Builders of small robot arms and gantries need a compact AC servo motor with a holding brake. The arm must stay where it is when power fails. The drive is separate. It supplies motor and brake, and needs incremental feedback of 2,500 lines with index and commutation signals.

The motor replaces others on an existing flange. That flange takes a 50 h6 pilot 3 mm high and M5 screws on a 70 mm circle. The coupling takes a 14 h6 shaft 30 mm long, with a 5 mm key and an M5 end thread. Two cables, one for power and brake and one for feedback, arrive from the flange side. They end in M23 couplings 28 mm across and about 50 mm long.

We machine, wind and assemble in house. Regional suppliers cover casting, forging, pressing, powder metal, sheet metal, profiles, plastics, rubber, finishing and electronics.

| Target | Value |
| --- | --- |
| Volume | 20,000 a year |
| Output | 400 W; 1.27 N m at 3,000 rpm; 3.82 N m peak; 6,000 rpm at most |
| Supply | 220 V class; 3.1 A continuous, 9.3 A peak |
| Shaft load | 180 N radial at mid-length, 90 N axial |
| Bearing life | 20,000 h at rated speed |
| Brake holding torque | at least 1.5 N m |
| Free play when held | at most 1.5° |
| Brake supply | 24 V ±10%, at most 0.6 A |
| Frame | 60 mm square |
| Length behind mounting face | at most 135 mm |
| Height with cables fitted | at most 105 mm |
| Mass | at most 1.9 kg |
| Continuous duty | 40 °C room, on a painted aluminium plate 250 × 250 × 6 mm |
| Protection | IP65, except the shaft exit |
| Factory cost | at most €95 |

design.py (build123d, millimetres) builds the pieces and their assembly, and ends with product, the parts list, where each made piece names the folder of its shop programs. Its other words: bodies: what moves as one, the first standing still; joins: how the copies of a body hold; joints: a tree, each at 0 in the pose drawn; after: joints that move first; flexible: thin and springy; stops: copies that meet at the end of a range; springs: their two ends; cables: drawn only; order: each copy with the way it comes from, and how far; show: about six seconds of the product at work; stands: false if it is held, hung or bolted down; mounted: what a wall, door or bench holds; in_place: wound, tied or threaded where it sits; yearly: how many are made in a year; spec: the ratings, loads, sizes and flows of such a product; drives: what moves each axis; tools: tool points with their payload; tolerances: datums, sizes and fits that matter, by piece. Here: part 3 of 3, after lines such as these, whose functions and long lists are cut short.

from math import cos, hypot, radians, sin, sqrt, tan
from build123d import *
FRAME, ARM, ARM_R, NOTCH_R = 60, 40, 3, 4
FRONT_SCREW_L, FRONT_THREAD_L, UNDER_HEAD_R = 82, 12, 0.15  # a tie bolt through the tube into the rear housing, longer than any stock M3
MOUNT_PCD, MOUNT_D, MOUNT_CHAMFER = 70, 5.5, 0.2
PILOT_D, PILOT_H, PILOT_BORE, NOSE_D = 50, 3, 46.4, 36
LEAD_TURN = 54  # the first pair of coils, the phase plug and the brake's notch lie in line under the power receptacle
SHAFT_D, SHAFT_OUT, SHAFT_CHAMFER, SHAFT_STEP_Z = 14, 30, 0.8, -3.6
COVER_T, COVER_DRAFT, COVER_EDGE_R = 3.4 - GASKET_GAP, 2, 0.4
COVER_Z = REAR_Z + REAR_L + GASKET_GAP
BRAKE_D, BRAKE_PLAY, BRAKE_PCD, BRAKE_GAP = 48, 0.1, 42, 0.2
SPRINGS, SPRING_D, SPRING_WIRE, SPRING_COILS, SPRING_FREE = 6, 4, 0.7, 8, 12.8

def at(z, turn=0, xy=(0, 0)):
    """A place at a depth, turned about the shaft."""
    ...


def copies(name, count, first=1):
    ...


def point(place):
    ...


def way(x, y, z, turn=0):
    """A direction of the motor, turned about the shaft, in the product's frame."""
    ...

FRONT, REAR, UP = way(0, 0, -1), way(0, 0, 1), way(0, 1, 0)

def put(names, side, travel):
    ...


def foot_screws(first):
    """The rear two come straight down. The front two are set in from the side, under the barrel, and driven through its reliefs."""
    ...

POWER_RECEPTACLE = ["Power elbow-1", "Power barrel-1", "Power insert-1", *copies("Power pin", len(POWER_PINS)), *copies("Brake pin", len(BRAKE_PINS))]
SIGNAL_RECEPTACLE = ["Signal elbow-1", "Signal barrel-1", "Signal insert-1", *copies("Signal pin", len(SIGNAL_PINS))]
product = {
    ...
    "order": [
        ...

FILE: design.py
        {"group": "rear end", "steps": [
            {"put": ["Rear housing-1"]},
            put("Housing seal-1", FRONT, 15),
            put("Wave washer-1", FRONT, 40),
            put(["Rear bearing inner ring-1", "Rear bearing outer ring-1"], FRONT, 40),
            put("Earth washer-1", UP, 15),
            put("Earth lug-1", UP, 15),
            put("Earth screw-1", UP, 15),
            put("Foot seal-1", UP, 10),
            put(POWER_RECEPTACLE, UP, 20),  # its two plugs hang out of the chamber's mouth
            *foot_screws(1),
            {"group": "brake", "steps": [
                {"put": ["Magnet body-1"]},
                put("Dowel-3", REAR, 10),
                put("Brake coil-1", FRONT, 20),
                put(["Brake header-1", "Brake plug-1"], way(1, 0, 0, LEAD_TURN), 15),  # the plug is pushed on just before the pack goes in
                put(copies("Brake spring", SPRINGS), FRONT, 15),
                put("Armature-1", FRONT, 10),
                put(copies("Brake spacer", 3), FRONT, 10),  # picked by length for a gap of 0.17 to 0.2
                put("Friction disc-1", FRONT, 10),  # centred on a mandrel; the springs then hold it there
                put("Counter plate-1", FRONT, 10),
                put(copies("Plate screw", 3), FRONT, 20)]},
            put("@brake", FRONT, 35),
            put(copies("Brake screw", 3), REAR, 30)]},
        put("@rear end", REAR, 55),  # the shaft is turned until its hub enters the disc
        put(copies("Front screw", 4), FRONT, FRONT_SCREW_L + 10),  # crosswise; they draw shield, tube and rear housing together
        put("Encoder shim-1", REAR, 20),
        {"group": "lamp carrier", "steps": [{"put": ["Encoder carrier-1"]}, put("Encoder lamp-1", REAR, 15)]},
        put("@lamp carrier", REAR, 25),
        {"group": "code wheel", "steps": [{"put": ["Encoder hub-1"]}, put("Code disc-1", REAR, 10)]},
        put("@code wheel", REAR, 20),
        {"group": "board", "steps": [{"put": ["Encoder board-1"]}, put("Encoder sensor-1", FRONT, 5), put(["Encoder header-1", "Encoder plug-1"], REAR, 5)]},  # the plug is pushed in from the side, once its receptacle is on
        put("@board", REAR, 15),
        put(copies("Board screw", 3), REAR, 25),  # tightened once the board is shifted to the best signals
        put("Hub screw-1", REAR, 20),  # with the rotor locked by current from U to V, the socket turns the hub to the edge of track U, and holds it for the key
        put("Foot seal-2", UP, 10),
        put(SIGNAL_RECEPTACLE, UP, 20),
        *foot_screws(5),
        put(copies("Barrel ring", 2), FRONT, 20),
        {"group": "cover", "steps": [{"put": ["Rear cover-1"]}, put("Cover gasket-1", FRONT, 10)]},
        put("@cover", REAR, 15),
        put(copies("Cover screw", 4), REAR, 15),  # down to the cover's land, which squeezes the gasket by a quarter
        put(["Rating label-1", "Warning label-1"], UP, 5),
    ],
    "show": [
        {"move": {"brake": BRAKE_GAP}, "seconds": 0.4},
        {"move": {"shaft": 720}, "seconds": 2},
        {"move": {"shaft": 540}, "seconds": 0.9},
        {"move": {"shaft": 630}, "seconds": 0.6},
        {"move": {"shaft": 0}, "seconds": 1.8},
        {"move": {"brake": 0}, "seconds": 0.4},
    ],
    "stands": False,
    "mounted": ["Front shield-1"],
    "tolerances": {  # the faces that the user's gearbox and coupling fit
        "Front shield": {"features": [{"at": [PILOT_D / 2, 0, -PILOT_H / 2], "size": "h6", "position": 0.02}]},
        "Shaft": {"features": [{"at": [-SHAFT_D / 2, 0, -SHAFT_OUT / 2], "size": "h6", "position": 0.01}]},
    },
    "spec": {
        "size": [FRAME, SHAFT_OUT + COVER_Z + COVER_T, 94],
        "grams": 1585,
        "volts": 220, "watts": 400, "ip": 65,  # the body, with its plugs on; at the shaft there is only the bearing's own seal
        "mates": [["Front shield-1", f"PCD {MOUNT_PCD}"], ["Shaft-1", "M5"]],
        "loads": [
            {"on": "Shaft-1", "newtons": 180, "way": [0, 0, -1], "at": point(at(-SHAFT_OUT / 2))},
            {"on": "Shaft-1", "newtons": 90, "way": REAR, "at": point(at(-SHAFT_OUT))},
            {"joint": "shaft", "newton_metres": 3.82}],
    },
}
